**Kick-off: classroom robot for a smartphone**

A regional school authority is about to tender for small two-wheeled robots that carry a smartphone. The phone is computer, camera and radio; our base drives it about and senses its surroundings. Plan for 300 a year. It should be a middle-priced product, and the authority expects to repair it for years.

**The phone**
- 62.1 × 115.5 × 12.3 mm, 133 g, corners of 10.5 mm radius.
- 30-pin dock connector in the foot, four-pole 3.5 mm headset socket in the top, camera in the back.
- Other phones up to 150 g, and down to 10 mm thick, should be held too.
- A pupil puts it in and takes it out without tools. The camera must see the floor ahead.

**Driving**
- 300 mm/s on level tables and floors, reached within 0.5 s without the robot rearing up.
- It notices obstacles 50 mm ahead, and stops by itself at a table edge from full speed.
- 3.5 hours on a charge, and full again overnight from a 5 V, 0.5 A micro USB lead. It must also charge by driving itself onto a station, which we will build to suit it. It should be able to charge the phone.

**Size and handling**
- Footprint within 120 × 105 mm, for the storage trays. At most 250 g without the phone.
- Pupils press the phone down with 30 N, push the top of its screen with 20 N while holding the base, and lean on the robot's front with 100 N.
- Toy bricks must fit on it: 4.8 mm studs and holes, 8 mm pitch.
- Anyone should see at a glance which end is the front.

**Place and upkeep**
- Dry classrooms, 15 to 30 °C.
- A school technician changes the battery and tyres with hand tools, without soldering.

Processes and suppliers are open.

# The design

**A tall phone on a short base**

The phone is the problem. At 150 g it weighs two thirds as much as the base, and it stands 115 mm tall. I expect about 227 g for the base, so 377 g in all. To reach 300 mm/s in 0.5 s takes 0.6 m/s²; I set the speed ramp to 0.7.

A base that balances on two wheels would need a tilt sensor and drives that never rest, and it falls over when switched off. I let the nose slide on a fixed dome 46 mm ahead of the axle. A ball castor would collect hair and fill the space that I need for ballast.

Three things keep the nose down:

- The phone leans forward by 15°. Its centre is then 14.6 mm behind the axle. Upright on the same foot it would be 29.5 mm behind, which moves the whole centre of mass back by 150 × 14.9 / 377 = 5.9 mm, nearly all that I have. The lean also points the rear camera at the floor.
- The cell lies on a 45° ramp with its centre 26 mm ahead of the axle. Flat above the motors, it would cost 31 × 26 / 377 = 2.1 mm.
- A 39 g steel weight sits in the dome. Without it the centre of mass would be only (377 × 6.4 − 39 × 46) / 338 = 1.8 mm ahead of the axle, and the ramp would lift the nose.

With all three I estimate it at 6.4 mm ahead and 45 mm high. The nose then stays down to 9.81 × 6.4 / 45 = 1.4 m/s².

If it does rear up, two keels under the tail land at 11°. The centre of mass would pass the axle only at atan(6.4 / 15) = 23°, so the robot drops forward again.

**What the wheels must push**

A 60 mm wheel turns at 95 rpm for 300 mm/s. The ramp takes 0.377 × 0.7 = 0.26 N. The dome carries 0.5 N and drags with about 0.15 N. That is 0.41 × 30 / 2 = 6.2 mN m per wheel.

An N20 gear motor, 200 rpm free, gives 15 mN m steadily and 60 at stall. Two fit end to end on the axle. Both at stall give 120 mN m, while 0.377 × 1.4 × 30 = 16 mN m lifts the nose as it pulls away, so the controller must hold the ramp.

Each wheel carries 1.6 N in driving, and the gearbox's own bushes take that. A stainless hub is locked on the shaft's flat by a set screw and drives the wheel through a hexagon. A wheel pressed straight onto the shaft would load the gears at each change.

**Seeing the edge in time**

One board lies level between the upper and lower shells, and its rim follows the nose. Switch, USB socket, charging contacts and all ten infrared sensors are soldered to it, which saves the wiring that separate sensor boards would need. Four sensors look forward and six look down from 12 mm above the floor.

The two foremost ground sensors lie 22.9 mm ahead of the dome's contact point. The controller brakes within 10 ms, without asking the phone; that uses 3 mm. The other 19.9 mm demand 0.3² / (2 × 0.0199) = 2.3 m/s². A nose 10 mm shorter would demand 0.3² / (2 × 0.0099) = 4.5 m/s², which is close to what rubber on a smooth table gives.

In reverse the wheels reach an edge first, so two of the ground sensors sit 10 mm behind the axle. Braking then lifts the nose as a forward start does, so it keeps to the ramp's 0.7 m/s². From 50 mm/s, the limit in reverse, the robot needs 0.05² / (2 × 0.7) = 1.8 mm, and 0.5 mm for the delay. These sensors lie 18 mm further in than the tyres, so at an edge more than 23° askew a wheel would still be first. The controller therefore also lets the robot back no further than it has just come forward.

**Holding a phone that comes out by hand**

The foot stands on two ledges with a lip behind it, and flared guides centre it by its rounded corners. The back rests on a wall that ends 55 mm above the foot. A push of 20 N at the top puts 20 × 115.5 / 53.9 = 43 N on this backrest and 23 N on the lip. The backrest is 3 mm thick, with ribs down to the board and haunches into the side walls. I estimate 24 MPa at the haunches and 1.6 mm of give, still to be tested.

A screw clamp would need a hand and a tool. Moulded ABS clips would creep under constant bending. I use an acetal band, 1.6 × 8.4 mm, whose ends curl round onto the screen. They are curled 14° further than they sit, which strains them by 0.244 × 0.8 / 31 = 0.6 %. Free, the tips stand 7.4 mm from the backrest, so thinner phones are gripped too. The loops leave 7 mm beside the phone, where the audio lead rises.

**Moulded where it must fit, printed where it needn't**

Chassis, lower cover and wheels are injection moulded in ABS, and the phone guides come out of the cover's mould. Brick studs and motor seats need repeatable sizes, and a backrest printed with its deck flat would be bent across its layers. At 300 a year the moulds must stay simple: two plates, no slides. The roof of the motor house therefore stops ahead of the backrest, so that the core can reach up behind the roof and form the backrest's overhanging front. Six holes that lie across the pull are drilled.

The hood covers the cell and needs no close fits, so it is printed in PETG and needs no mould. Its two eyes mark the front, and hide screw bosses and the loop of the cell's leads.

The tyres are moulded natural rubber. Hubs and weight are turned, and the band is cut from sheet and curled hot.

**Power and talk**

Data goes through the headset socket and power through the dock connector. A radio link would add a module and pairing in a full classroom.

The cell is a bought 3.7 V, 1.6 Ah pouch with protection. From USB it charges at 0.42 A, which leaves some of the 0.5 A for the logic. The station gives it 1 A, or 0.42 A while the phone charges too.

The dock plug hangs in an opening of the cover and is pushed up by hand, so it bears none of the phone's weight. Forks grip both phone leads before they leave the body.

**Closing it and opening it again**

1. Motors and hubs go into the chassis.
2. The weight is glued and the phone guides are pressed into the cover, the board is laid on it, and four screws from below close the case.
3. Motor and audio plugs go down through a hatch. The cell is taped to its ramp and plugged in last.
4. The hood goes on, with two screws from below, then the band over its rear edge, then the wheels.

To change the cell, the technician takes off wheels, band and hood: six screws and one plug. The wheels come first because the hood slides off along the leaning backrest, and its arches would catch on them. Tyres stretch on and off.

**Against the brief**

- Footprint: met, 113.4 × 93 mm over switch and tyres, of 120 × 105.
- Mass: not shown until a first robot is weighed; I estimate about 227 g of the 250. I aimed for 200 g, and the ballast is what stands in the way.
- Speed: met, 95 rpm of 200. Full speed comes after 0.43 s with the nose down, by calculation. A start without the ramp lifts it, and so does a slope of more than about 8°.
- Table edge: to be tested. It depends on the tyres' grip. Should that fall short of 2.3 m/s², full speed has to be lowered everywhere on tables, since the robot can't slow down for an edge that it hasn't yet seen. That would miss the 300 mm/s, so a grippier tyre rubber or a longer nose must come first; the footprint leaves 6.6 mm for it. Backing towards an edge must be tested too, straight and askew.
- Obstacles at 50 mm: to be tested; I expect 60. These sensors are rated to about 4 mm, so the pulse current for this, and for the floor at 12 mm, has to be worked out, or longer-ranged ones fitted.
- 3.5 hours: to be tested. It holds for a mean draw of 1.6 / 3.5 = 0.46 A, or 1.7 W. Charging the phone at 5 V and 0.5 A takes 2.5 W alone, so the robot can't do both for that long.
- Overnight charge: met, 1.6 / 0.42 = 3.8 hours plus the taper. In a room above about 25 °C, the cell may have to wait while the phone charges on the station; its heating has still to be worked out for the brief's 30 °C.
- Station and phone charging: to be tested. On the USB lead alone the phone isn't charged, since the cell takes nearly all of the 0.5 A.
- Phones: the given one fits. At 9 mm I estimate 1 N at each tip, to be tested. The guides stand 59.4 mm apart at their foot, and a wider phone with tight corners would catch on them, so these are separate pieces that pull off by hand.
- Handling loads: to be tested. The ledges stand above the keels, which take the 30 N once the robot rocks back. Pressed straight down, though, the phone's top is over the axle and each wheel carries 17 N; shafts and bushes must be calculated for that, or outer bearings added. A hand on the front can also land on the hood, whose 2 mm wall must be calculated for 100 N and thickened if it would reach the cell. Under 100 N the deck can sag 0.5 mm before it rests on the steel weight. A hand centred on the studs presses 4.5 mm ahead of the dome, so it can also tip the robot forward. A runner under the nose's front edge, 2 mm clear of the floor, catches it at 4°; it may scrape on uneven floors.
- Bricks: met, with twenty holes in each wheel and two free studs on the deck, all 4.8 mm at 8 mm pitch. Two more studs locate the hood.
- Camera, front and repair: met. The camera sits 115 mm up and looks 15° down, so its axis meets the floor 115 / tan 15° = 429 mm ahead.
- Price: not costed. Moulds and parts must be priced for 300 a year before the tender.

design.py (build123d, millimetres) builds the pieces and their assembly, and ends with product, the parts list, where each made piece names the folder of its shop programs. Its other words: bodies: what moves as one, the first standing still; joins: how the copies of a body hold; joints: a tree, each at 0 in the pose drawn; holds_by: the pair that keeps a setting, or hand, or load; loose: taken away before the rest moves; flexible: thin and springy; stops: copies that meet at the end of a range; rolls: how it runs on the floor; cables: drawn only; order: each copy with the way it comes from, and how far; show: about six seconds of the product at work; along: threaded on before the wire is fixed; yearly: how many are made in a year; spec: the ratings, loads, sizes and flows of such a product; drives: what moves each axis; tools: tool points with their payload. Part 1 of 2:

FILE: design.py
"""A two-wheeled base that carries a smartphone. The nose points to -y, the left wheel is at +x."""
import functools
import math

from build123d import *


# Toy-brick grid
BRICK_PITCH, BRICK_D, STUD_H, STUD_Y = 8, 4.8, 1.6, -50.5

# Wheels
WHEEL_D, TRACK, TYRE_W = 60, 87, 6
AXLE_Z = WHEEL_D / 2
RIM_D, RIM_W, RIM_WALL, DISC_T = 56, 4, 1.8, 2.8
BEAD_D, TYRE_EDGE = 52.4, 1.2
TYRE_STRETCH = 1.2  # the bore is this much under the rim; the outside is drawn unstretched
TREADS, TREAD_W, TREAD_DEPTH, TREAD_STAGGER, TYRE_SEAM = 64, 0.6, 0.4, 2, 0.2
BARREL_D, BARREL_X = 16, 33.5
SINK_D, SINK_DEPTH = 6.2, 1
BARREL_BORE, SOCKET_DEPTH = 10.8, 5.4  # the bore leads to a hexagon socket for the hub
WHEEL_TURN = {1: 20, -1: 27}

# N20 gear motor; the wall lets its screws enter just under 1.5
MOTOR_X, MOTOR_W, MOTOR_H, MOTOR_GEARS, MOTOR_CAN = 28.3, 12, 10, 9, 15
SHAFT_D, SHAFT_FLAT, SHAFT_L, MOTOR_BOSS, MOTOR_BOSS_H, MOTOR_SCREWS, MOTOR_TAGS = 3, 2.5, 10, 4, 0.8, 9, 8

# Hub between motor shaft and wheel
HUB_AF, HUB_X, HUB_L, HUB_SET_AT, HUB_CHAMFER = 8, 32.8, 10.1, 2.5, 0.3
HUB_BORE, HUB_THREAD, HUB_SET, HUB_SET_L = 3.02, 2, 2.5, 3
HUB_BORE_L = MOTOR_X + SHAFT_L - HUB_X  # the bore's flat floor stops on the shaft's end, which keeps the hub 0.6 off the motor's screws

# Layers of the nose and its plan
COVER_Z, BOARD_Z, BOARD_T, DECK_H = 12, 15, 1.6, 10
RIM_Z = BOARD_Z + BOARD_T
DECK_Z = RIM_Z + DECK_H
NOSE_Y, NOSE_R, WING_X, WING_Y, BODY_X, TAIL_Y = -76, 58, 44, -33.5, 31.1, 37
NOSE_CENTRE = NOSE_Y + NOSE_R
WALL, DRAFT, SHUT_DRAFT, INSIDE_R = 2.2, 1, 3.5, 0.6
WINDOW_X, WINDOW_W, WINDOW_Y = -37.8, 5.6, -47.6

# Fittings along the nose: angle from the middle, and the width and height of their notches
SENSOR_ANGLES, SENSOR_NOTCH = (-31.5, -14, 14, 31.5), (7.6, 6.8)
SWITCH_NOTCH, SWITCH_TRAVEL = (10.8, 5.5), 1.6
NOTCH_BEVEL = 1.3  # on both sides of the three middle notches
CONTACT_ANGLE, CONTACT_NOTCH = 37.7, (6, 2.1)
USB_ANGLE, USB_NOTCH = 43.8, (8.2, 3.2)
SENSOR_W, SENSOR_H, SENSOR_T, SENSOR_LEGS, SENSOR_HOLE = 7, 4, 2.5, (-2.54, -1.27, 1.27, 2.54), 0.7  # TCRT1000
FRONT_LEGS_IN, GROUND_LEGS_IN, SENSOR_LIFT = 2.6, 1.1, 2.4
GROUND_FLANK_Y, GROUND_TAIL_Y, GROUND_NOTCH = -40.2, 10, (8.2, 8.4)
SWITCH_IN, SWITCH_PINS, SWITCH_HOLE = 3.9, (-2.54, 0, 2.54), 0.9
CONTACT_IN, USB_IN = 1.9, 2.9
LAMP_AT = (WINDOW_X, -44.2)

# Holder: it leans forward about the band's screws; n runs back from the backrest's face, u up along it
LEAN, REST_Y, REST_Z = 15, 10.5, 61.7
HOLDER = Location((0, REST_Y, REST_Z), (LEAN, 0, 0))
REST_X, REST_TOP, REST_HEAD, REST_HEAD_U, REST_T, REST_CORNER = 26.3, 4.4, 4.4, -5.5, 3, 3
HAUNCH_Y, HAUNCH_H, TOE_T = 11.4, 7, 1.4  # they lead the backrest's edges into the side walls
BAND_T, BAND_H, BAND_X, BAND_LOOP, BAND_TURN, BAND_TIP_X, BAND_SCREW_X = 1.6, 8.4, 29.2, 9.6, 185, 16, 23
# The band is drawn as it sits. Free, each loop is curled BAND_FREE degrees further and its tip stands 7.4 from the backrest, so it presses
# with 3 N on this phone and 1 N on one of 9. The phone's rounded foot wedges the tips open as it rides over the backrest's top edge.
BAND_FREE = 14
INSERT_D, INSERT_L = 3, 4  # M2 heat-set inserts behind the band

# Motor house, and the trough that carries the cell far forward, under the hood
RAMP_Y, RAMP_Z, RAMP_ANGLE, TROUGH_Z, HOUSE_Y, HOUSE_Z, SLOT_Y = -32.5, 19, 45, 20.8, -45, 40.4, 1.8
RAMP = Location((0, RAMP_Y, RAMP_Z), (RAMP_ANGLE, 0, 0))
HATCH_X, HATCH_FRONT, HATCH_BACK = 22, -21.5, -5  # open above the motor and audio sockets
SEAT_RIBS_X, REST_RIBS_X, RIB_T = (-19.8, -9, 9, 19.8), (-17, -6, 6, 17), 1.2
CELL_L, CELL_W, CELL_T, CELL_BOARD, CELL_FROM = 52, 30, 10, 4, 0.3
PAD_L, PAD_W, PAD_T, PAD_CORNER, PAD_FROM = 46, 11, 1, 2, 3.5

# Screws and pins that close the case
CASE_SCREWS = [(-31, -39.5), (31, -39.5), (-24, 18.4), (24, 18.4)]
CASE_PINS, PIN_D, PIN_H = [(-13, -44.5), (13, -44.5)], 2, 4
HOOD_SCREWS, HOOD_SCREW_L, HOOD_HEAD_Z, HOOD_POST_D = [(-17.5, -51), (17.5, -51)], 16, 17.9, 5.4
ACCESS_D = 5.8  # a driver reaches the hood's screws from below, through cover and board
TAPPING_D, PILOT_D, PILOT_L, CLEAR_D, BOSS_D, WASHER_T = 2.2, 1.75, 7.8, 2.4, 4.6, 0.3
HEAD_ROOM_D, HEAD_BOSS_D, HEAD_Z = 4.6, 7.4, COVER_Z + 1.8  # the heads lie sunk in the cover

# Hood: the crown line (y, z), and how it shrinks in y and z toward the flanks (x, ky, kz)
HOOD_X, HOOD_WALL, SKIRT_Z, ARCH_D, HOOD_GAP = 35, 2, 20, 18.5, 0.4
HOOD_CORNER_X, HOOD_PILOT, HOOD_BOSS = 29.8, (1.85, 8.5), (6.4, 10)
CROWN = [(-51, 14), (-46.5, 26.5), (-37.5, 41.2), (-29, 49), (-19, 54.6), (-8, 57.2), (3, 56.7), (25, 48.5)]
CROWN_PIVOT = (0, 15)
CROWN_SHRINK = [(0, 1, 1), (10, 1, 0.99), (20, 1, 0.965), (29, 0.97, 0.885), (39, 0.85, 0.7)]
EYE_X, EYE_INNER, EYE_OUTER, EYE_R, EYE_TOP, EYE_Y, EYE_LEAN, EYE_EDGE = 23, 11.2, 34.2, 13, 43.6, -55.8, 8, 4.5
EYE_ROOT_Y, EYE_BLEND, CHEEK_X, SKIRT_Y, FLANK_BLEND = -17, 2, 34.4, -29, 1.5
LENS_D, LENS_Z, LENS_H = 11.6, 35, 1.1
RIB_D = 1.4
HOOD_RIBS = [((0, -43.2), (0, 3.6)), ((4.7, -41.6), (30, 2.3)), ((-4.7, -41.6), (-30, 2.3))]  # straight in plan, from and to

# Lower cover
COVER_WALL, SKID_Y, SKID_R, SKID_WALL, TAIL_CORNER = 2, -46, 11, 1.6, 6
LIP_X, LIP_T, LIP_H, LEDGE_X = 24, 1.2, 4.5, 18
GUIDE_Y, GUIDE_L, GUIDE_T, GUIDE_H, GUIDE_FLARE = 27.5, 7, 1.3, 6, (0.7, 1.2)  # they centre the phone by its lower corners
GUIDE_FOOT, GUIDE_PEG, GUIDE_PEG_X = (4.8, GUIDE_L, 1), (2.2, 4), 28.5  # the pegs are pressed into the cover, and pull out by hand for a wider phone
RUNNER_Z = 2  # the nose runner's height above the floor
BAY_X, BAY_FRONT, BAY_BACK = 14.5, 15.5, 35.1  # the dock plug hangs free in this opening, and goes in and out from below
KEEL_FROM, KEEL_Y, KEEL_Z, KEEL_R, KEEL_T = 12, 32.6, 6, 4, 3  # two ramped runners guard it and end a backward rock

# Steel in the skid offsets the phone, which stands behind the axle
WEIGHT_D, WEIGHT_TOP, WEIGHT_CHAMFER, WEIGHT_GAP = 18.6, 23.9, 3, 0.5
WEIGHT_Z = SKID_R - WEIGHT_D / 2

# Phone: iPhone 3G; its back curves in by (depth under the screen, inset)
PHONE_W, PHONE_H, PHONE_T, PHONE_CORNER, PHONE_TOP, BEZEL_T = 62.1, 115.5, 12.3, 10.5, 65, 2.6
PHONE_FOOT = PHONE_TOP - PHONE_H
PHONE_BACK = [(2.6, 0), (5, 0.35), (7.4, 1.4), (9.4, 3.5), (10.9, 7), (11.8, 11.5), (12.3, 18)]
PORT_N, JACK_X, CAMERA_AT, CAMERA_D = 7.4, 17.3, (-21.2, 54.8), 5.6
DOCK_TONGUE, DOCK_GRIP, DOCK_LEAD_X = (21, 2.4, 6), (26, 5.6, 6), 8  # Apple 30-pin plug

# JST PH sockets on the board: ways and place
PH_PITCH, PH_W, PH_H, PH_MATED = 2, 5, 6.6, 8.6
SOCKETS = {"cell": (2, -27, -47.5), "audio": (3, 14, -10.5), "motors": (4, 0, -10.5), "dock": (4, -15.5, -7)}
CELL_WINDOW = (11, 8)  # in the deck, under the right eye
# A fork grips each phone lead before it leaves: the audio lead on the motor house, the dock lead on the cover, in a notch of the board
AUDIO_D, AUDIO_FORK, DOCK_LEAD_D, DOCK_FORK, GRIP_SQUEEZE = 2.2, (22, -1.6), 1.8, (-12, 13.5), 0.2
FORK_W, FORK_H, LEAD_NOTCH_W, LEAD_NOTCH_Y = 6, 4.5, 8, 7.5

BELOW, ABOVE = (Align.CENTER, Align.CENTER, Align.MAX), (Align.CENTER, Align.CENTER, Align.MIN)


def tan(degrees):
    return math.tan(math.radians(degrees))


def held(x, n, u):
    """A point of the leaning holder."""
    return tuple((HOLDER * Pos(x, n, u)).position)


def rest_y(z, n=0):
    """Where the holder's plane n lies at height z."""
    return REST_Y + n / math.cos(math.radians(LEAN)) - (z - REST_Z) * tan(LEAN)


def ramp_y(z, under=0):
    """Where the ramp, or a plane so far under it, lies at height z."""
    return RAMP_Y + (z - RAMP_Z) / tan(RAMP_ANGLE) + under / math.sin(math.radians(RAMP_ANGLE))


def on_nose(angle, inset=0, z=RIM_Z):
    """A place on the nose's arc whose -y looks outward."""
    return Pos(0, NOSE_CENTRE, z) * Rot(0, 0, angle) * Pos(0, inset - NOSE_R, 0)


def on_flank(side, inset=0, z=RIM_Z, x=WING_X, y=GROUND_FLANK_Y):
    """A place on a flank, by default a wing's, whose -y looks outward."""
    return Pos(side * (x - inset), y, z) * Rot(0, 0, side * 90)


def ground_places(inset=0, z=RIM_Z):
    tail = [on_flank(side, inset, z, BODY_X, GROUND_TAIL_Y) for side in (-1, 1)]
    return [on_flank(-1, inset, z), on_nose(SENSOR_ANGLES[1], inset, z), on_nose(SENSOR_ANGLES[2], inset, z), on_flank(1, inset, z), *tail]


def on_axle(side, x, turn=0):
    """A place on the axle whose z points outward."""
    return Pos(side * x, 0, AXLE_Z) * Rot(turn, 0, 0) * Rot(0, side * 90, 0) * Rot(0, 0, side * 90)


BACK_Y = rest_y(RIM_Z)
FRONT_SENSORS = [on_nose(angle, FRONT_LEGS_IN) for angle in SENSOR_ANGLES]
GROUND_SENSORS = ground_places(GROUND_LEGS_IN)
SWITCH_AT, USB_AT = on_nose(0, SWITCH_IN), on_nose(USB_ANGLE, USB_IN)
CONTACT_AT = {side: on_nose(side * CONTACT_ANGLE, CONTACT_IN) for side in (1, -1)}
MOTOR_WALL_X = BODY_X - (AXLE_Z - RIM_Z) * tan(DRAFT)


def nose_plan(inset=0):
    x, r = WING_X - inset, NOSE_R - inset
    corner = NOSE_CENTRE - math.sqrt(r * r - x * x)
    with BuildSketch() as plan:
        with BuildLine():
            Polyline((x, corner), (x, WING_Y - inset), (-x, WING_Y - inset), (-x, corner))
            ThreePointArc((-x, corner), (0, NOSE_Y + inset), (x, corner))
        make_face()
    return plan.sketch


def side_profile(points):
    with BuildSketch(Plane.YZ) as profile:
        with BuildLine():
            Polyline(*points, close=True)
        make_face()
    return profile.sketch


def drafted_block(width, depth, height, angle=SHUT_DRAFT):
    """A block on z = 0 that has this width and depth at its top."""
    more = 2 * height * tan(angle)
    with BuildPart() as block:
        with BuildSketch():
            Rectangle(width + more, depth + more)
        extrude(amount=height, taper=angle)
    return block.part


def lead_fork(d):
    """A post on z = 0 with a flared slot from above, which grips a lead that runs along y."""
    r = (d - GRIP_SQUEEZE) / 2
    with BuildPart() as fork:
        add(drafted_block(FORK_W, RIB_T, FORK_H, DRAFT))
        with BuildSketch(Plane.XZ):
            Polygon((r - 0.03, 0), (r + 0.03, FORK_H - 1), (r + 0.6, FORK_H), (-r - 0.6, FORK_H), (-r - 0.03, FORK_H - 1), (0.03 - r, 0), align=None)
        extrude(amount=RIB_T, both=True, mode=Mode.SUBTRACT)
    return fork.part


# ---------------------------------------------------------------- upper chassis

def house(half, wall):
    """The motor house with the ramp at its front, outside (wall 0) or inside."""
    back, deck, roof = -REST_T if wall else 0, DECK_Z - wall, HOUSE_Z - wall
    slot = [(SLOT_Y, roof), (SLOT_Y + 0.1, HOUSE_Z)] if wall else []
    with BuildPart() as solid:
        with BuildSketch(Plane.XY.offset(RIM_Z)):
            Rectangle(2 * half, 4 * BODY_X)
        extrude(amount=HOUSE_Z - RIM_Z, taper=DRAFT)
        extrude(side_profile([(HOUSE_Y, RIM_Z), (HOUSE_Y, deck), (ramp_y(deck, wall), deck), (ramp_y(roof, wall), roof), *slot, (rest_y(HOUSE_Z, back), HOUSE_Z), (rest_y(RIM_Z, back), RIM_Z)]),
                amount=WING_X, both=True, mode=Mode.INTERSECT)
    return solid.part


def trough(wall):
    """The vee in the deck that takes the cell's lower edge, inside (wall 0) or outside."""
    floor = TROUGH_Z - wall
    with BuildPart() as vee:
        with BuildSketch(Plane.XY.offset(floor)):
            with Locations((0, RAMP_Y)):
                Rectangle(2 * (MOTOR_X + wall), CELL_W)
        extrude(amount=DECK_Z - floor, taper=-DRAFT)
        rear = [(ramp_y(z, wall), z) for z in (floor, DECK_Z)]
        extrude(side_profile(rear + [(2 * RAMP_Y - y, z) for y, z in rear[::-1]]), amount=WING_X, both=True, mode=Mode.INTERSECT)
    return vee.part


@functools.cache
def chassis_room():
    """All that is hollow under deck, ramp and backrest."""
    with BuildPart() as room:
        extrude(Pos(0, 0, RIM_Z) * nose_plan(WALL), amount=DECK_H - WALL)
        draft(room.faces().filter_by(Axis.Z, reverse=True), Plane.XY.offset(RIM_Z), DRAFT)
        fillet(room.edges().group_by(Axis.Z)[-1], INSIDE_R)
        add(house(MOTOR_X + (AXLE_Z - RIM_Z) * tan(DRAFT), WALL))
        add(trough(WALL), mode=Mode.SUBTRACT)
        with BuildSketch(Plane.XZ.offset(-SKID_Y)):  # over the nose weight
            r, flat, roof = WEIGHT_D / 2 + WEIGHT_GAP, WEIGHT_D / 2 - WEIGHT_CHAMFER, DECK_Z - WALL
            Polygon((0, RIM_Z), (r + 0.2, RIM_Z), (r, roof - r + flat), (flat, roof), (0, roof), align=None)
        revolve(axis=Axis((0, SKID_Y, 0), (0, 0, 1)))
    return room.part


@functools.cache
def chassis_openings():
    """What the core forms from the rim up: notches for sensors, switch, contacts, socket and motor shafts, the deck's windows and the hatch."""
    notches = [(angle, *SENSOR_NOTCH) for angle in SENSOR_ANGLES] + [(0, *SWITCH_NOTCH), (USB_ANGLE, *USB_NOTCH), (CONTACT_ANGLE, *CONTACT_NOTCH), (-CONTACT_ANGLE, *CONTACT_NOTCH)]
    tools = [on_nose(angle, 1.3) * drafted_block(width, 4.4, height) for angle, width, height in notches]
    for angle, width, height in notches[1:3] + notches[4:5]:
        with BuildPart() as bevels:
            with BuildSketch():
                Trapezoid(width + 2 * NOTCH_BEVEL + 2, NOTCH_BEVEL + 1.5, 45, align=(Align.CENTER, Align.MIN))
            extrude(amount=height, taper=SHUT_DRAFT)
        tools.append(on_nose(angle, -0.9) * bevels.part)
    for x, y in ((WING_X, GROUND_FLANK_Y), (BODY_X, GROUND_TAIL_Y)):  # over the ground sensors' solder joints
        tools += [on_flank(side, 1, RIM_Z, x, y) * drafted_block(SENSOR_W, 4, 1) for side in (1, -1)]
    tools.append(Pos(WINDOW_X, (WINDOW_Y + WING_Y + 1) / 2, RIM_Z) * drafted_block(WINDOW_W, WING_Y + 1 - WINDOW_Y, DECK_H + 1))
    tools.append(Pos(*SOCKETS["cell"][1:], DECK_Z - WALL - 1) * drafted_block(*CELL_WINDOW, WALL + 1))
    tools.append(Pos(0, (HATCH_FRONT + HATCH_BACK) / 2 + 0.4, DECK_Z) * drafted_block(2 * HATCH_X, HATCH_BACK - HATCH_FRONT - 0.8, HOUSE_Z - DECK_Z))
    r, drop = MOTOR_BOSS / 2 + 0.1, AXLE_Z - RIM_Z
    for side in (1, -1):
        with BuildPart() as slot:
            with BuildSketch(Plane.YZ):
                with BuildLine():
                    Polyline((-r, AXLE_Z), (-r - drop * tan(SHUT_DRAFT), RIM_Z), (r + drop * tan(SHUT_DRAFT), RIM_Z), (r, AXLE_Z))
                    ThreePointArc((r, AXLE_Z), (0, AXLE_Z + r), (-r, AXLE_Z))
                make_face()
            extrude(amount=WING_X, both=True)
            with Locations((side * (MOTOR_X + BODY_X) / 2, 0, RIM_Z)):
                add(drafted_block(4, 10, drop + 3), mode=Mode.INTERSECT)
        tools.append(slot.part)
    return tools


def rest_channel():
    """The hollow behind the backrest's edges, under its head."""
    foot = -(REST_Z - HOUSE_Z) - 4
    with BuildPart() as channel:
        with BuildSketch(Plane.XZ.offset(REST_T)):
            with Locations((0, (foot + REST_HEAD_U) / 2)):
                Trapezoid(2 * (REST_X - 1.3), REST_HEAD_U - foot, 90 - DRAFT)
            with Locations((0, REST_HEAD_U)):  # behind the band, between its screws
                Trapezoid(2 * (BAND_SCREW_X - INSERT_D - 0.2), REST_TOP - WALL - REST_HEAD_U, 90 - DRAFT, align=(Align.CENTER, Align.MIN))
        extrude(amount=REST_HEAD - REST_T)
    return HOLDER * channel.part


def boss_pockets():
    with BuildPart() as pockets:  # they core the rear bosses from above
        with Locations(*[(x, y, RIM_Z + PILOT_L + 1.5) for x, y in CASE_SCREWS[2:]]):
            Cone(1.1, 1.4, 14, align=ABOVE)
    return pockets.part


def hood_screw_bores():
    with BuildPart() as bores:
        with Locations(*[(x, y, HOOD_HEAD_Z) for x, y in HOOD_SCREWS]):
            Cone(CLEAR_D / 2, CLEAR_D / 2 + 0.15, DECK_Z - HOOD_HEAD_Z, align=ABOVE)
    return bores.part


def haunch():
    """It leads the backrest's edge down into the side wall, and runs out forward on that wall's top."""
    inner, outer, top = REST_X - 0.5, BODY_X - (HOUSE_Z - RIM_Z) * tan(DRAFT) - 0.1, HOUSE_Z + HAUNCH_H
    wall, toe = MOTOR_X - (HOUSE_Z - AXLE_Z) * tan(DRAFT), SLOT_Y + 0.4
    with BuildPart() as brace:
        with BuildSketch(Plane.XY.offset(HOUSE_Z)):
            Polygon((wall + TOE_T, toe), (wall + TOE_T, HAUNCH_Y), (BODY_X, HAUNCH_Y), (BODY_X, TAIL_Y), (inner - 1, TAIL_Y), (inner - 1, HAUNCH_Y), (wall - 1, HAUNCH_Y),
                    (wall, HAUNCH_Y - 1), (wall, toe), align=None)
        extrude(amount=HAUNCH_H, taper=DRAFT)
        with BuildSketch(Plane.XZ):
            Polygon((inner, HOUSE_Z), (outer, HOUSE_Z), (outer - 0.05, HOUSE_Z + 1.8), (inner + 0.7, top), (inner, top), align=None)
        extrude(amount=TAIL_Y, both=True, mode=Mode.INTERSECT)
        extrude(side_profile([(toe, HOUSE_Z), (rest_y(top, -1), top), (rest_y(top), top), (rest_y(HOUSE_Z), HOUSE_Z)]), amount=WING_X, both=True, mode=Mode.INTERSECT)
    return brace.part


def backrest():
    foot = -(REST_Z - HOUSE_Z) - 3
    with BuildPart() as rest:
        with BuildSketch(Plane.XZ):
            with Locations((0, (foot + REST_TOP) / 2)):
                outline = Trapezoid(2 * REST_X + 1, REST_TOP - foot, 90 - DRAFT)
            fillet(outline.vertices().group_by(Axis.Y)[-1], REST_CORNER)
        extrude(amount=REST_HEAD)
        fillet(rest.faces().sort_by(Axis.Y)[-1].edges().filter_by_position(Axis.Z, 0, REST_TOP + 1), 1)
    with BuildPart() as placed:
        add(HOLDER * rest.part)
        split(bisect_by=Plane.XY.offset(HOUSE_Z))
        add(rest_channel(), mode=Mode.SUBTRACT)
        add([haunch(), mirror(haunch(), Plane.YZ, mode=Mode.PRIVATE)])
    return placed.part


def hanging_rib(x, points):
    """A rib across x through (y, z) points, which thins toward the rim."""
    top = max(z for _, z in points)
    with BuildPart() as rib:
        with BuildSketch(Plane.XZ):
            with BuildLine():
                thick = RIB_T / 2 + (top - RIM_Z) * tan(0.6)
                Polyline((x - RIB_T / 2, RIM_Z), (x + RIB_T / 2, RIM_Z), (x + thick, top), (x - thick, top), close=True)
            make_face()
        extrude(amount=WING_X, both=True)
        extrude(side_profile(points), amount=WING_X, both=True, mode=Mode.INTERSECT)
    return rib.part


@functools.cache
def chassis_moulding():
    with BuildPart() as skin:
        extrude(Pos(0, 0, RIM_Z) * nose_plan(), amount=DECK_H)
        draft(skin.faces().filter_by(Axis.Z, reverse=True), Plane.XY.offset(RIM_Z), DRAFT)
        fillet(skin.faces().sort_by(Axis.Z)[-1].edges().sort_by(Axis.Y)[0], 0.6)
        add(house(BODY_X, 0))
        add(trough(0), mode=Mode.SUBTRACT)
    with BuildPart() as bosses:
        for x, y in CASE_SCREWS + CASE_PINS:
            with Locations((x, y, RIM_Z)):
                Cone(BOSS_D / 2, BOSS_D / 2 + 0.3, HOUSE_Z - RIM_Z, align=ABOVE)
        with Locations(*[(x, y, HOOD_HEAD_Z) for x, y in HOOD_SCREWS]):
            Cone(HOOD_POST_D / 2, HOOD_POST_D / 2 + 0.15, DECK_Z - HOOD_HEAD_Z, align=ABOVE)
        add(skin.part, mode=Mode.INTERSECT)
    seat, roof = AXLE_Z + MOTOR_H / 2 + 0.15, HOUSE_Z - WALL / 2
    with BuildPart() as chassis:
        add(skin.part)
        add(chassis_room(), mode=Mode.SUBTRACT)
        add(backrest())
        add(bosses.part)
        for x in SEAT_RIBS_X:  # the motors lie against these
            add(hanging_rib(x, [(HATCH_BACK + 0.6, roof), (HATCH_BACK + 0.8, seat), (SLOT_Y - 0.8, seat), (SLOT_Y - 0.6, roof)]))
        for x in REST_RIBS_X:  # from the backrest's head down to the board
            top = held(0, -REST_HEAD, REST_TOP - WALL + 1)[2]
            add(hanging_rib(x, [(rest_y(RIM_Z, -REST_HEAD), RIM_Z), (rest_y(RIM_Z, -1), RIM_Z), (rest_y(top, -1), top), (rest_y(top, -REST_HEAD), top)]))
        with Locations(Pos(*AUDIO_FORK, HOUSE_Z) * Rot(0, 0, 90)):
            add(lead_fork(AUDIO_D))
        with BuildSketch(Plane.XY.offset(DECK_Z)):
            with Locations((0, STUD_Y)), GridLocations(BRICK_PITCH, BRICK_PITCH, 2, 2):
                Circle(BRICK_D / 2)
        studs = extrude(amount=STUD_H)
        fillet(studs.edges().group_by(Axis.Z)[-1], 0.3)
        add(chassis_openings(), mode=Mode.SUBTRACT)
        for (x, y), d in [(at, PILOT_D) for at in CASE_SCREWS] + [(at, PIN_D + 0.25) for at in CASE_PINS]:
            with Locations((x, y, RIM_Z)):
                Cone(d / 2 + 0.04, d / 2 - 0.04, PILOT_L, align=ABOVE, mode=Mode.SUBTRACT)
                Cone(d / 2 + 0.3, d / 2, 0.3, align=ABOVE, mode=Mode.SUBTRACT)
        add(boss_pockets(), mode=Mode.SUBTRACT)
        add(hood_screw_bores(), mode=Mode.SUBTRACT)
    return chassis.part


MOTOR_HOLE = 1.8
MOTOR_SCREW_AT = [on_axle(side, MOTOR_WALL_X) * Pos(x, 0, 0) for side in (1, -1) for x in (-MOTOR_SCREWS / 2, MOTOR_SCREWS / 2)]
BAND_SCREW_AT = [HOLDER * Pos(x, -REST_HEAD, 0) * Rot(90, 0, 0) for x in (-BAND_SCREW_X, BAND_SCREW_X)]


def make_chassis():
    with BuildPart() as chassis:
        add(chassis_moulding())
        with Locations(*MOTOR_SCREW_AT):
            Cylinder(MOTOR_HOLE / 2, 3 * WALL, mode=Mode.SUBTRACT)
        with Locations(*BAND_SCREW_AT):
            Cylinder(INSERT_D / 2, 3 * REST_HEAD, mode=Mode.SUBTRACT)
    return chassis.part


# ---------------------------------------------------------------- lower cover

def cover_plan(inset=0):
    with BuildSketch() as plan:
        add(nose_plan(inset))
        with Locations((0, TAIL_Y - inset)):
            Rectangle(2 * (BODY_X - inset), TAIL_Y - HOUSE_Y, align=(Align.CENTER, Align.MAX))
        fillet(plan.vertices().group_by(Axis.Y)[-1], TAIL_CORNER - inset)
        with Locations(*ground_places(z=0)):  # the ground sensors look down through these
            Rectangle(GROUND_NOTCH[0] + 2 * inset, 2 * (GROUND_NOTCH[1] + inset), mode=Mode.SUBTRACT)
    return plan.sketch


def skid(inset):
    with BuildPart() as dome:
        with BuildSketch(Plane.XZ):
            with BuildLine():
                r = SKID_R - inset
                top = COVER_Z + (COVER_WALL if inset else 0)
                Polyline((0, inset), (0, top), (r + 0.05, top), (r, SKID_R))
                RadiusArc((r, SKID_R), (0, inset), r)
            make_face()
        revolve(axis=Axis.Z)
    return Pos(0, SKID_Y, 0) * dome.part


@functools.cache
def cover_room():
    with BuildPart() as room:
        extrude(Pos(0, 0, BOARD_Z) * cover_plan(COVER_WALL), amount=COVER_Z + COVER_WALL - BOARD_Z)
        fillet(room.edges().group_by(Axis.Z)[0], INSIDE_R)
        add(skid(SKID_WALL))
    return room.part


def plug_bay():
    with BuildPart() as bay:
        with BuildSketch(Plane.XY.offset(BOARD_Z)):
            with Locations((0, (BAY_FRONT + BAY_BACK) / 2)):
                RectangleRounded(2 * BAY_X, BAY_BACK - BAY_FRONT, 1)
        extrude(amount=COVER_Z - BOARD_Z, taper=-SHUT_DRAFT)
    return bay.part


def keel():
    """A runner under the tail. It meets the floor at 11 degrees of rock, while the centre of mass is still ahead of the axle."""
    top, centre = COVER_Z + COVER_WALL - 0.2, KEEL_Z + KEEL_R
    slope = math.degrees(math.atan2(COVER_Z - KEEL_Z, KEEL_Y - KEEL_FROM))
    with BuildPart() as runner:
        with BuildSketch(Plane.YZ):
            with BuildLine():
                heel = CenterArc((KEEL_Y, centre), KEEL_R, -90 - slope, 88 + slope)
                ramp = PolarLine(heel @ 0, top - (heel @ 0).Y, 180 - slope, length_mode=LengthMode.VERTICAL)
                rear = PolarLine(heel @ 1, top - (heel @ 1).Y, 88, length_mode=LengthMode.VERTICAL)
                Line(ramp @ 1, rear @ 1)
            make_face()
        extrude(amount=KEEL_T / 2, both=True)
        draft(runner.faces().filter_by(Axis.X), Plane.XY.offset(top), -DRAFT)
        fillet([e for e in runner.edges() if abs(e.center().X) > 1 and e.center().Z < top - 0.1], 1.1)
    return runner.part


def nose_runner():
    """It catches the nose when a hand presses ahead of the skid."""
    top, half = COVER_Z + COVER_WALL - 0.2, KEEL_T / 2
    foot = half - (top - RUNNER_Z) * tan(DRAFT)
    with BuildPart() as runner:
        with BuildSketch(Plane.XZ) as section:
            Polygon((-foot, RUNNER_Z), (foot, RUNNER_Z), (half, top), (-half, top), align=None)
            fillet(section.vertices().group_by(Axis.Y)[0], 0.8)
        extrude(amount=-NOSE_Y, both=True)
        extrude(side_profile([(SKID_Y - 4, top), (SKID_Y - 4, RUNNER_Z), (NOSE_Y + 2, RUNNER_Z), (NOSE_Y + 0.8, RUNNER_Z + 2), (NOSE_Y + 0.5, top)]),
                amount=WING_X, both=True, mode=Mode.INTERSECT)
    return runner.part


def make_phone_guide():
    """The left one, with its middle at y = 0; the right one is the same turned round."""
    outer, inner, top = BODY_X, BODY_X - GUIDE_T, BOARD_Z + GUIDE_H
    with BuildPart() as guide:
        with BuildSketch(Plane.XZ):
            Polygon((inner - 0.1, BOARD_Z), (outer, BOARD_Z), (outer - 0.1, top), (inner + GUIDE_FLARE[0], top), (inner, top - GUIDE_FLARE[1]), align=None)
        extrude(amount=TAIL_Y, both=True)
        with BuildSketch(Plane.YZ):
            with Locations((0, BOARD_Z)):
                outline = Trapezoid(GUIDE_L, GUIDE_H, 90 - SHUT_DRAFT, align=(Align.CENTER, Align.MIN))
            fillet(outline.vertices().group_by(Axis.Y)[-1], 1)
        extrude(amount=WING_X, mode=Mode.INTERSECT)
        with Locations((GUIDE_PEG_X, 0, BOARD_Z)):
            Box(*GUIDE_FOOT, align=ABOVE)
            Box(*GUIDE_PEG, BOARD_Z - COVER_Z, align=BELOW)
    return guide.part


def make_cover():
    floor = COVER_Z + COVER_WALL
    with BuildPart() as cover:
        extrude(Pos(0, 0, BOARD_Z) * cover_plan(), amount=COVER_Z - BOARD_Z)
        draft(cover.faces().filter_by(Axis.Z, reverse=True), Plane.XY.offset(BOARD_Z), -2 * DRAFT)
        add(skid(0))
        with Locations((-LEDGE_X, 0, 0), (LEDGE_X, 0, 0)):
            add(keel())
        add(nose_runner())
        add([cover_room(), plug_bay()], mode=Mode.SUBTRACT)
        with Locations((0, TAIL_Y - LIP_T / 2, BOARD_Z)):  # lip behind the phone's foot
            add(drafted_block(2 * LIP_X, LIP_T - 2 * LIP_H * tan(DRAFT), LIP_H, DRAFT))
        _, y, z = held(0, 0, PHONE_FOOT)
        toe, heel = y + (floor - z) / tan(LEAN), TAIL_Y - LIP_T / 2
        for x in (-LEDGE_X, LEDGE_X):  # the phone stands on these
            extrude(Pos(x, 0, 0) * side_profile([(toe, floor), (heel, floor + (heel - toe) * tan(LEAN)), (heel, floor)]), amount=RIB_T / 2, both=True)
        for places, d in ((CASE_SCREWS, HEAD_BOSS_D), (CASE_PINS, BOSS_D)):
            with Locations(*[(x, y, floor) for x, y in places]):
                Cone(d / 2 + 0.1, d / 2, BOARD_Z - floor, align=ABOVE)
        with Locations(*[(x, y, BOARD_Z) for x, y in CASE_PINS]):
            Cone(PIN_D / 2, PIN_D / 2 - 0.04, PIN_H, align=ABOVE)
        chamfer(cover.edges(Select.LAST).group_by(Axis.Z)[-1], 0.3)
        with Locations((-GUIDE_PEG_X, GUIDE_Y, BOARD_Z), (GUIDE_PEG_X, GUIDE_Y, BOARD_Z)):  # pads that take the phone guides' pegs
            Box(*GUIDE_FOOT[:2], BOARD_Z - floor, align=BELOW)
            Box(*GUIDE_PEG, BOARD_Z - COVER_Z, align=BELOW, mode=Mode.SUBTRACT)
        with Locations((*DOCK_FORK, floor)):
            add(lead_fork(DOCK_LEAD_D))
        with Locations(*[(x, y, BOARD_Z) for x, y in CASE_SCREWS]):
            Cylinder(CLEAR_D / 2, BOARD_Z - COVER_Z, align=BELOW, mode=Mode.SUBTRACT)
        with Locations(*[(x, y, COVER_Z) for x, y in CASE_SCREWS]):
            Cone(HEAD_ROOM_D / 2 + 0.05, HEAD_ROOM_D / 2, HEAD_Z - COVER_Z, align=ABOVE, mode=Mode.SUBTRACT)
        with Locations(*[(x, y, COVER_Z) for x, y in HOOD_SCREWS]):
            Cone(ACCESS_D / 2, ACCESS_D / 2 + 0.05, BOARD_Z - COVER_Z, align=ABOVE, mode=Mode.SUBTRACT)
    return cover.part


def make_weight():
    """Its round end fits the skid; z = 0 is the tip."""
    r, length = WEIGHT_D / 2, WEIGHT_TOP - WEIGHT_Z
    with BuildPart() as weight:
        with BuildSketch(Plane.XZ):
            with BuildLine():
                Polyline((0, 0), (0, length), (r - WEIGHT_CHAMFER, length), (r, length - WEIGHT_CHAMFER), (r, r))
                RadiusArc((r, r), (0, 0), r)
            make_face()
        revolve(axis=Axis.Z)
    return weight.part


# ---------------------------------------------------------------- hood

@functools.cache
def dome(wall=0):
    py, pz = CROWN_PIVOT
    rows = [(-x, ky, kz) for x, ky, kz in CROWN_SHRINK[:0:-1]] + CROWN_SHRINK
    reach, height = py - CROWN[1][0], max(z for _, z in CROWN) - pz
    sections = []
    for x, ky, kz in rows:
        thick = wall * (1 + 0.35 * (x / HOOD_X) ** 2)  # the flanks slope, so the wall is deeper there
        with BuildSketch(Plane.YZ.offset(x)) as section:
            with BuildLine():
                line = Spline(*[(py + (y - py) * (ky - thick / reach), pz + (z - pz) * (kz - thick / height)) for y, z in CROWN])
                Polyline(line @ 1, ((line @ 1).X, 5), ((line @ 0).X, 5), line @ 0)
            make_face()
        sections.append(section.sketch)
    with BuildPart() as solid:
        loft(sections)
    return solid.part


def eye_section(wall):
    r, centre = EYE_R - wall, (EYE_INNER + EYE_R, EYE_TOP - EYE_R)
    with BuildSketch(Plane.XZ) as section:
        with Locations(centre):
            Circle(r)
            Rectangle(2 * r, centre[1] - SKIRT_Z + 3, align=(Align.CENTER, Align.MAX))
        with Locations((EYE_OUTER - wall, 0)):
            Rectangle(EYE_R, 2 * EYE_TOP, align=(Align.MIN, Align.MIN), mode=Mode.SUBTRACT)
        fillet(section.vertices().sort_by(Axis.Y)[-1], EYE_EDGE + 0.5 - wall)
    return section.sketch


EYE_FACE = Plane(Pos(0, EYE_Y, DECK_Z) * Rot(90 - EYE_LEAN, 0, 0))


def eye_body(wall):
    """The left eye, outside (wall 0) or inside."""
    with BuildPart() as bump:
        extrude(Pos(0, EYE_ROOT_Y, 0) * eye_section(wall), amount=EYE_ROOT_Y - NOSE_Y)
        split(bisect_by=EYE_FACE.offset(-wall), keep=Keep.BOTTOM)
        fillet(bump.faces().sort_by(Axis.Y)[0].edges().sort_by(Axis.Z)[1:], EYE_EDGE - wall)
    return bump.part


def eye():
    face = EYE_FACE
    with BuildPart() as bump:
        add(eye_body(0))
        with BuildSketch(face * Pos(EYE_X, LENS_Z - DECK_Z, 0) * Plane.XZ.location):
            with BuildLine():
                Polyline((0, LENS_H), (0, -3), (LENS_D / 2, -3), (LENS_D / 2, -0.4))
                TangentArc((LENS_D / 2, -0.4), (LENS_D / 2 - 0.7, 0.35), tangent=(0, 1))
                TangentArc((0, LENS_H), (LENS_D / 2 - 0.7, 0.35), tangent=(1, 0))
            make_face()
        revolve(axis=Axis(face.from_local_coords((EYE_X, LENS_Z - DECK_Z, 0)), face.z_dir))
    return bump.part


def hood_rib(start, end):
    plan = [(start[0] + (end[0] - start[0]) * t, start[1] + (end[1] - start[1]) * t) for t in (0, 0.06, 0.17, 0.33, 0.5, 0.75, 1)]
    crown = dome().faces().sort_by(Axis.Z)[-1]
    spots = [max((p for p, _ in crown.find_intersection_points(Axis((x, y, 0), (0, 0, 1)))), key=lambda p: p.Z) for x, y in plan]
    with BuildPart() as rib:
        with BuildLine():
            path = Spline(*[p - crown.normal_at(p) * 0.1 for p in spots])
        with BuildSketch(Plane(path @ 0, z_dir=path % 0)):
            Circle(RIB_D / 2)
        sweep()
        fillet(rib.edges().filter_by(lambda edge: edge.is_closed), RIB_D / 2 - 0.1)
    return rib.part


HOOD_AT = HOLDER * Pos(0, -REST_HEAD - HOOD_GAP, 0) * Rot(90, 0, 0)


@functools.cache
def hood_in_place():
    back = Plane(HOOD_AT)
    with BuildPart() as room:
        add(dome(HOOD_WALL))
        add([eye_body(HOOD_WALL), mirror(eye_body(HOOD_WALL), Plane.YZ, mode=Mode.PRIVATE)])
        Box(2 * (CHEEK_X + 0.2 - HOOD_WALL), 200, 200, mode=Mode.INTERSECT)
        with BuildSketch():  # a boss for the screw fills the inner corner of each eye
            with Locations(*[(x - math.copysign(HOOD_BOSS[0] / 2, x), y - HOOD_BOSS[0] / 2) for x, y in HOOD_SCREWS]):
                RectangleRounded(2 * HOOD_BOSS[0], 2 * HOOD_BOSS[0], HOOD_BOSS[0] / 2)
        extrude(amount=DECK_Z + HOOD_BOSS[1], mode=Mode.SUBTRACT)
        for side in (1, -1):  # rear corners, which rest on the motor house
            corner = side_profile([(rest_y(z, n), z) for z, n in ((HOUSE_Z, -REST_HEAD - HOOD_WALL), (HOUSE_Z, 0), (REST_Z, 0), (REST_Z, -REST_HEAD - HOOD_WALL))])
            extrude(Pos(side * HOOD_CORNER_X, 0, 0) * corner, amount=HOOD_X, dir=(side, 0, 0), mode=Mode.SUBTRACT)
    with BuildPart() as hood:
        add(dome())
        add([eye(), mirror(eye(), Plane.YZ, mode=Mode.PRIVATE)])
        split(bisect_by=Plane.XY.offset(SKIRT_Z))
        crown = hood.faces().filter_by(GeomType.BSPLINE).sort_by(SortBy.AREA)[-1]
        fillet([e for e in crown.edges() if e.center().Y < EYE_ROOT_Y and e.center().Z > SKIRT_Z + 1 and abs(e.center().X) < EYE_OUTER + 1], EYE_BLEND)
        with BuildSketch():  # flat flanks, set in a little beside the eyes
            with Locations((0, SKIRT_Y)):
                Rectangle(2 * HOOD_X, 4 * TAIL_Y, align=(Align.CENTER, Align.MIN))
            Rectangle(2 * CHEEK_X, -2 * NOSE_Y)
        extrude(amount=REST_Z, mode=Mode.INTERSECT)
        fillet(hood.edges().filter_by(lambda e: abs(e.center().X) > HOOD_X - 0.01).sort_by(Axis.Z)[-2:], FLANK_BLEND)
        add([hood_rib(*ends) for ends in HOOD_RIBS])
        add(room.part, mode=Mode.SUBTRACT)
        split(bisect_by=back)
        with Locations(HOLDER * Pos(0, -REST_HEAD, 0)):  # the rear edge is tucked under the band, which keeps it down
            Box(2 * HOOD_X, 2 * (BAND_T + HOOD_GAP), BAND_H + HOOD_GAP, mode=Mode.SUBTRACT)
        extrude(side_profile([(NOSE_Y, 0), (NOSE_Y, DECK_Z), (SKIRT_Y, DECK_Z), (SKIRT_Y, 0)]), amount=WING_X, both=True, mode=Mode.SUBTRACT)
        with BuildSketch(Plane.YZ):  # arches over the wheels' barrels
            with Locations((0, AXLE_Z)):
                Circle(ARCH_D / 2)
                Rectangle(ARCH_D, AXLE_Z, align=(Align.CENTER, Align.MAX))
        extrude(amount=WING_X, both=True, mode=Mode.SUBTRACT)
        with Locations(*[(x, STUD_Y + BRICK_PITCH / 2, DECK_Z) for x in (-BRICK_PITCH / 2, BRICK_PITCH / 2)]):
            Box(BRICK_D + 0.6, 2 * BRICK_D, 2 * STUD_H + 0.8, mode=Mode.SUBTRACT)
        with Locations(*[(x, y, DECK_Z) for x, y in HOOD_SCREWS]):
            Cylinder(HOOD_PILOT[0] / 2, HOOD_PILOT[1], align=ABOVE, mode=Mode.SUBTRACT)
    return hood.part


def make_hood():
    """It stands on its rear edge, as it is printed."""
    with BuildPart() as hood:
        add(HOOD_AT.inverse() * hood_in_place())
    return hood.part


# ---------------------------------------------------------------- holder band

BAND_TAIL = (BAND_X + BAND_LOOP * math.sin(math.radians(BAND_TURN)) - BAND_TIP_X) / -math.cos(math.radians(BAND_TURN))  # the straight from loop to tip


def make_band():
    front = -REST_HEAD - BAND_T / 2
    with BuildLine() as path:
        Line((0, front), (BAND_X, front))
        loop = CenterArc((BAND_X, front + BAND_LOOP), BAND_LOOP, -90, BAND_TURN)
        tail = PolarLine(loop @ 1, BAND_TAIL, BAND_TURN)
    with BuildPart() as band:
        with BuildSketch(Plane.YZ):
            with Locations((front, 0)):
                RectangleRounded(BAND_T, BAND_H, 0.6)
        sweep(path=path.wire())
        with BuildSketch(Plane(tail @ 1, x_dir=tail % 1, z_dir=(tail % 1).cross(Vector(0, 0, 1)))):  # rounds the tip
            Rectangle(BAND_H, 2 * BAND_H)
            with Locations((-BAND_H / 2 - 0.1, 0)):
                Circle(BAND_H / 2 + 0.05, mode=Mode.SUBTRACT)
        extrude(amount=BAND_T, both=True, mode=Mode.SUBTRACT)
        with Locations(Location((BAND_SCREW_X, front, 0), (90, 0, 0))):
            Cylinder(CLEAR_D / 2, 2 * BAND_T, mode=Mode.SUBTRACT)
        mirror(about=Plane.YZ)
    return band.part


# ---------------------------------------------------------------- wheels: z points outward, from the middle of the tyre

BRICK_HOLES = [(i * BRICK_PITCH, j * BRICK_PITCH) for i in range(-2, 3) for j in range(-2, 3) if 0 < i * i + j * j < 8]


def make_wheel():
    face, web = RIM_W / 2, RIM_W / 2 - DISC_T
    hub_end = HUB_X + HUB_L - TRACK / 2
    barrel, socket = BARREL_X - TRACK / 2, hub_end - SOCKET_DEPTH
    with BuildPart() as wheel:
        with BuildSketch(Plane.XZ) as section:
            with BuildLine():
                rim, out, lean = RIM_D / 2, BARREL_D / 2, (web - barrel) * tan(DRAFT)
                Polyline((0, face), (rim, face), (rim - RIM_W * tan(DRAFT), -face), (rim - RIM_WALL, -face), (rim - RIM_WALL - 0.1, web),
                         (out, web), (out - lean, barrel), (BARREL_BORE / 2 + 0.1, barrel), (BARREL_BORE / 2, socket), (0, socket), close=True)
            make_face()
            fillet(section.vertices().filter_by_position(Axis.Y, web - 0.1, web + 0.1), INSIDE_R)
        revolve(axis=Axis.Z)
        with BuildSketch(Plane.XY.offset(socket)):
            RegularPolygon(HUB_AF / 2 + 0.1, 6, major_radius=False)
        extrude(amount=SOCKET_DEPTH, taper=0.5, mode=Mode.SUBTRACT)
        with Locations((0, 0, socket)):
            Cone(HUB_AF / 2 + 1, HUB_AF / 2, 1, align=ABOVE, mode=Mode.SUBTRACT)
        with Locations(*[(x, y, face) for x, y in BRICK_HOLES]):
            Cone(BRICK_D / 2, BRICK_D / 2 + 0.05, DISC_T, align=BELOW, mode=Mode.SUBTRACT)
        with Locations((0, 0, face)):
            Cone(SINK_D / 2 - 0.05, SINK_D / 2, SINK_DEPTH, align=BELOW, mode=Mode.SUBTRACT)
            Cylinder(HUB_THREAD / 2 + 0.1, face - hub_end, align=BELOW, mode=Mode.SUBTRACT)
    return wheel.part


def tyre_seat():
    """The groove that grips the rim, as moulded."""
    r = (RIM_D - TYRE_STRETCH) / 2
    with BuildPart() as seat:
        Cone(r - RIM_W * tan(DRAFT), r, RIM_W)
        Cylinder(BEAD_D / 2, TYRE_W)
    return seat.part


@functools.cache
def make_tyre():
    with BuildPart() as tyre:
        Cylinder(WHEEL_D / 2, TYRE_W)
        fillet(tyre.edges().filter_by(GeomType.CIRCLE), TYRE_EDGE)
        add(tyre_seat(), mode=Mode.SUBTRACT)
        for way, start in ((1, 0), (-1, TREAD_STAGGER)):
            with BuildSketch():
                with PolarLocations(WHEEL_D / 2, TREADS, start + 1):
                    Rectangle(2 * TREAD_DEPTH, TREAD_W)
            extrude(amount=way * TYRE_W, mode=Mode.SUBTRACT)
        with BuildSketch():  # the seam between the two rows
            Circle(WHEEL_D / 2 + 1)
            Circle(WHEEL_D / 2 - TYRE_SEAM, mode=Mode.SUBTRACT)
        extrude(amount=TYRE_SEAM, both=True, mode=Mode.SUBTRACT)
    return tyre.part


def make_hub():
    """Hexagon bar; z runs outward from the end that takes the shaft, and the set screw lies at +y."""
    corner = HUB_AF / math.sqrt(3)
    with BuildPart() as hub:
        with BuildSketch():
            RegularPolygon(HUB_AF / 2, 6, major_radius=False)
        extrude(amount=HUB_L)
        with BuildSketch(Plane.XZ):
            with BuildLine():
                lead = corner - HUB_AF / 2 + 0.2
                Polyline((HUB_BORE / 2 + HUB_CHAMFER, 0), (HUB_AF / 2 - 0.1, 0), (corner + 0.1, lead), (corner + 0.1, HUB_L - lead), (HUB_AF / 2 - 0.1, HUB_L),
                         (HUB_THREAD / 2 + 0.1, HUB_L), (HUB_THREAD / 2, HUB_L - 0.1), (HUB_THREAD / 2, HUB_BORE_L), (HUB_BORE / 2, HUB_BORE_L), (HUB_BORE / 2, HUB_CHAMFER), close=True)
            make_face()
        revolve(axis=Axis.Z, mode=Mode.INTERSECT)
        with Locations(Location((0, 0, HUB_SET_AT), (-90, 0, 0))):
            Cylinder(HUB_SET / 2, HUB_AF, align=ABOVE, mode=Mode.SUBTRACT)
    return hub.part


# ---------------------------------------------------------------- board and cell pad

def board_plan():
    with BuildSketch() as plan:
        add(nose_plan())
        with Locations((0, BACK_Y)):
            Rectangle(2 * BODY_X, BACK_Y - HOUSE_Y, align=(Align.CENTER, Align.MAX))
        with Locations((DOCK_FORK[0], LEAD_NOTCH_Y)):  # the dock lead goes down here
            Rectangle(LEAD_NOTCH_W, BODY_X, align=(Align.CENTER, Align.MIN), mode=Mode.SUBTRACT)
        fillet(plan.vertices(), 1)
        with Locations((0, SKID_Y)):  # the nose weight stands through the board
            Circle(WEIGHT_D / 2 + WEIGHT_GAP, mode=Mode.SUBTRACT)
    return plan.sketch


def make_board():
    with BuildPart() as board:
        extrude(board_plan(), amount=BOARD_T)
        with Locations(*CASE_SCREWS):
            Hole(CLEAR_D / 2)
        with Locations(*CASE_PINS):
            Hole(PIN_D / 2 + 0.1)
        with Locations(*HOOD_SCREWS):
            Hole(ACCESS_D / 2)
        with Locations(*[(at * Pos(x, 0, -RIM_Z)).position for at in FRONT_SENSORS + GROUND_SENSORS for x in SENSOR_LEGS]):
            Hole(SENSOR_HOLE / 2)
        with Locations(*[(SWITCH_AT * Pos(x, 0, -RIM_Z)).position for x in SWITCH_PINS]):
            Hole(SWITCH_HOLE / 2)
    return board.part


def make_cell_pad():
    with BuildPart() as pad:
        with BuildSketch():
            RectangleRounded(PAD_L, PAD_W, PAD_CORNER)
        extrude(amount=PAD_T)
    return pad.part


# ---------------------------------------------------------------- bought: drive and supply

def make_motor():
    end = -MOTOR_GEARS - MOTOR_CAN
    with BuildPart() as motor:
        Box(MOTOR_W, MOTOR_H, 1.5, align=BELOW)  # front plate
        with Locations((0, 0, 1 - MOTOR_GEARS)):
            Box(MOTOR_W, MOTOR_H, 1, align=BELOW)
        with Locations((MOTOR_W / 2 - 1.1, 1.1 - MOTOR_H / 2, -0.5), (1.1 - MOTOR_W / 2, MOTOR_H / 2 - 1.1, -0.5)):
            Cylinder(1, MOTOR_GEARS - 1, align=BELOW)  # posts between the plates
        with Locations((-1.8, -1.8, 0.8 - MOTOR_GEARS)):
            Cylinder(2.9, 3.2, align=ABOVE)  # a middle gear
        Cylinder(MOTOR_BOSS / 2, MOTOR_BOSS_H, align=ABOVE)
        Cylinder(SHAFT_D / 2 + 0.03, 4, mode=Mode.SUBTRACT)
        with GridLocations(MOTOR_SCREWS, 0, 2, 1):
            Cylinder(0.8, 4, mode=Mode.SUBTRACT)
        with BuildSketch(Plane.XY.offset(-MOTOR_GEARS)):
            Circle(MOTOR_W / 2)
            Rectangle(MOTOR_W + 1, MOTOR_H, mode=Mode.INTERSECT)
        extrude(amount=-MOTOR_CAN)
        with Locations((0, 0, end)):
            Cylinder(2.5, 1, align=BELOW)  # rear bearing
            with GridLocations(MOTOR_TAGS, 0, 2, 1):
                Box(0.4, 1.8, 3, align=BELOW)  # terminals
    return motor.part


def make_motor_shaft():
    with BuildPart() as shaft:
        with Locations((0, 0, -4.5)):
            Cylinder(SHAFT_D / 2, SHAFT_L + 4.5, align=ABOVE)
        chamfer(shaft.edges().group_by(Axis.Z)[-1], 0.3)
        with Locations((0, SHAFT_FLAT - SHAFT_D / 2, MOTOR_BOSS_H + 0.2)):
            Box(SHAFT_D, SHAFT_D, SHAFT_L, align=(Align.CENTER, Align.MIN, Align.MIN), mode=Mode.SUBTRACT)
        with BuildSketch(Plane.XY.offset(-4.5)):
            Circle(3.3)
            with PolarLocations(3.5, 22):
                Rectangle(0.9, 0.5)  # teeth of the last gear
        extrude(amount=2.8)
    return shaft.part


def make_cell():
    with BuildPart() as cell:
        with Locations((-CELL_BOARD / 2, 0, CELL_T / 2)):
            Box(CELL_L - CELL_BOARD, CELL_W, CELL_T)
        fillet(cell.edges().filter_by(Axis.X), 0.3 * CELL_T)  # the seams are folded up along the sides
        fillet(cell.faces().sort_by(Axis.X)[0].edges(), 0.12 * CELL_T)
        with Locations((-CELL_BOARD / 2, CELL_W / 2, CELL_T / 2), (-CELL_BOARD / 2, -CELL_W / 2, CELL_T / 2)):
            Box(CELL_L - 6, 0.3, 0.15, mode=Mode.SUBTRACT)  # edge of the folded seam
    return cell.part


def make_cell_protection():
    with BuildPart() as board:
        with Locations(((CELL_L - CELL_BOARD) / 2, 0, CELL_T / 2)):
            Box(CELL_BOARD, CELL_W - 1.5, 3.6)
        fillet(board.faces().sort_by(Axis.X)[-1].edges(), 0.5)
    return board.part


def make_socket(ways):
    """JST PH; the plug comes from +z. The side-entry kind is the same body on its back."""
    with BuildPart() as socket:
        Box(PH_PITCH * ways + 4, PH_W, PH_H, align=ABOVE)
        with Locations((0, 0, PH_H)):
            Box(PH_PITCH * ways + 1, 3.5, 4.8, align=BELOW, mode=Mode.SUBTRACT)
            with Locations((0, -2, 0)):
                Box(1.2, 1.2, 4, align=BELOW, mode=Mode.SUBTRACT)  # keyway
    return socket.part

def make_plug(ways):
    with BuildPart() as plug:
        with Locations((0, 0, PH_H)):
            Box(PH_PITCH * ways + 1.04, 3.45, 4.8, align=BELOW)  # grips by its ends
            Box(PH_PITCH * ways + 1.8, 4.5, PH_MATED - PH_H, align=ABOVE)
            with Locations((0, -1.9, 0)):
                Box(1, 0.6, 3.5, align=BELOW)  # key
        with Locations((0, 0, PH_MATED)), GridLocations(PH_PITCH, 0, ways, 1):
            Box(1.4, 1.6, 0.8, align=BELOW, mode=Mode.SUBTRACT)
    return plug.part


# ---------------------------------------------------------------- bought: on the board's edge; z = 0 is the board's top, -y looks outward

GROUND_SENSOR_Z, GROUND_SENSOR_Y = -BOARD_T - 0.2 - SENSOR_T / 2, 2.4


def make_front_sensor():
    with BuildPart() as sensor:
        with Locations((0, -0.7, SENSOR_LIFT)):
            Box(SENSOR_W, SENSOR_T, SENSOR_H, align=ABOVE)
        with Locations(*[Location((x, -0.7 - SENSOR_T / 2, SENSOR_LIFT + SENSOR_H / 2), (90, 0, 0)) for x in (-1.25, 1.25)]):
            Cylinder(0.8, 0.8, mode=Mode.SUBTRACT)  # lenses
        add(make_front_legs(), mode=Mode.SUBTRACT)
    return sensor.part


def make_front_legs():
    with BuildPart() as legs:
        with Locations((0, -1, SENSOR_LIFT + 0.3)):
            Box(SENSOR_W - 1, 0.4, 0.5, align=ABOVE)
        for x in SENSOR_LEGS:
            low = -BOARD_T - 0.4
            extrude(Pos(x, 0, 0) * side_profile([(-1.2, SENSOR_LIFT + 0.4), (-1.2, 0.9), (-0.2, 0.1), (-0.2, low), (0.2, low), (0.2, 0.3), (-0.8, 1.1), (-0.8, SENSOR_LIFT + 0.4)]), amount=0.27, both=True)
    return legs.part


def make_ground_sensor():
    with BuildPart() as sensor:
        with Locations((0, GROUND_SENSOR_Y + SENSOR_H / 2, GROUND_SENSOR_Z)):
            Box(SENSOR_W, SENSOR_H, SENSOR_T)
            with Locations(*[(x, 0, -SENSOR_T / 2) for x in (-1.25, 1.25)]):
                Cylinder(0.8, 0.8, mode=Mode.SUBTRACT)  # lenses
        add(make_ground_legs(), mode=Mode.SUBTRACT)
    return sensor.part


def make_ground_legs():
    z, y = GROUND_SENSOR_Z, GROUND_SENSOR_Y + 0.4
    with BuildPart() as legs:
        with Locations((0, y + 0.1, z)):
            Box(SENSOR_W - 1, 0.5, 0.4)
        for x in SENSOR_LEGS:
            extrude(Pos(x, 0, 0) * side_profile([(-0.2, 0.6), (-0.2, z + 0.2), (0.2, z - 0.2), (y, z - 0.2), (y, z + 0.2), (0.4, z + 0.2), (0.2, z + 0.4), (0.2, 0.6)]), amount=0.27, both=True)
    return legs.part


SWITCH_SIZE, SWITCH_LIFT, SLIDER_W = (10, 6.2, 2.5), 2.6, 1.8


def make_switch_base():
    with BuildPart() as base:
        Box(*SWITCH_SIZE[:2], SWITCH_LIFT, align=ABOVE)
        with Locations(*[(x, 0, 0) for x in SWITCH_PINS]):
            Box(0.6, 0.6, BOARD_T + 0.4, align=BELOW)
    return base.part


def make_switch_body():
    with BuildPart() as body:
        with Locations((0, 0, SWITCH_LIFT)):
            Box(*SWITCH_SIZE, align=ABOVE)
        with Locations((0, -SWITCH_SIZE[1] / 2, SWITCH_LIFT + SWITCH_SIZE[2] / 2)):
            Box(SLIDER_W + SWITCH_TRAVEL, 3, 1.7, mode=Mode.SUBTRACT)
            with Locations((0, 2, 0)):
                Box(SLIDER_W + SWITCH_TRAVEL + 4, 1.1, 1.7, mode=Mode.SUBTRACT)
    return body.part


def make_switch_slider():
    with BuildPart() as slider:
        with Locations((SWITCH_TRAVEL / 2, -SWITCH_SIZE[1] / 2, SWITCH_LIFT + SWITCH_SIZE[2] / 2)):
            with Locations((0, 0.3, 0)):
                Box(SLIDER_W, 3, 1.6)
            with Locations((0, 2, 0)):
                Box(SLIDER_W + 3.6, 1, 1.6)
    return slider.part


def make_dock_contact():
    """A side spring finger; the two lie mirrored, so it is the same turned over."""
    with BuildPart() as contact:
        with BuildSketch():
            with Locations((0.3, 0)):
                Rectangle(3, 2)
            with BuildLine():
                Polyline((1.8, -0.9), (1.8, -1.4), (-1, -2.3))
                ThreePointArc((-1, -2.3), (-2, -2.9), (-2.7, -1.9))
                Polyline((-2.7, -1.9), (-2.4, -1.9))
                ThreePointArc((-2.4, -1.9), (-1.9, -2.6), (-1.1, -2))
                Polyline((-1.1, -2), (1.4, -1.2), (1.4, -0.9), (1.8, -0.9))
            make_face()
        extrude(amount=0.8, both=True)
    return contact.part


def make_usb_socket():
    """Micro USB B: mouth 6.9 x 1.85."""
    mouth = [(-3.45, 2.35), (-3.45, 1.25), (-2.7, 0.5), (2.7, 0.5), (3.45, 1.25), (3.45, 2.35)]
    shell = [(-3.75, 2.65), (-3.75, 1.1), (-2.8, 0), (2.8, 0), (3.75, 1.1), (3.75, 2.65)]
    with BuildPart() as socket:
        with BuildSketch(Plane.XZ.offset(USB_IN + 0.2)) as outside:
            Polygon(*shell, align=None)
            fillet(outside.sketch_local.vertices(), 0.5)
        extrude(amount=-5)
        with BuildSketch(Plane.XZ.offset(USB_IN + 0.2)):
            Polygon(*mouth, align=None)
        extrude(amount=-3.8, mode=Mode.SUBTRACT)
    return socket.part


def make_usb_tongue():
    with BuildPart() as tongue:
        with Locations((0, 4 - USB_IN - 0.4, 1.7)):
            Box(5, 3.2, 0.6, align=(Align.CENTER, Align.MAX, Align.CENTER))
    return tongue.part


# ---------------------------------------------------------------- bought: the phone and its plugs, in the holder's frame

def phone_outline(depth, inset):
    with BuildSketch(Plane.XZ.offset(depth - PHONE_T)) as outline:
        with Locations((0, PHONE_TOP - PHONE_H / 2)):
            RectangleRounded(PHONE_W - 2 * inset, PHONE_H - 2 * inset, PHONE_CORNER - 0.35 * inset)
    return outline.sketch
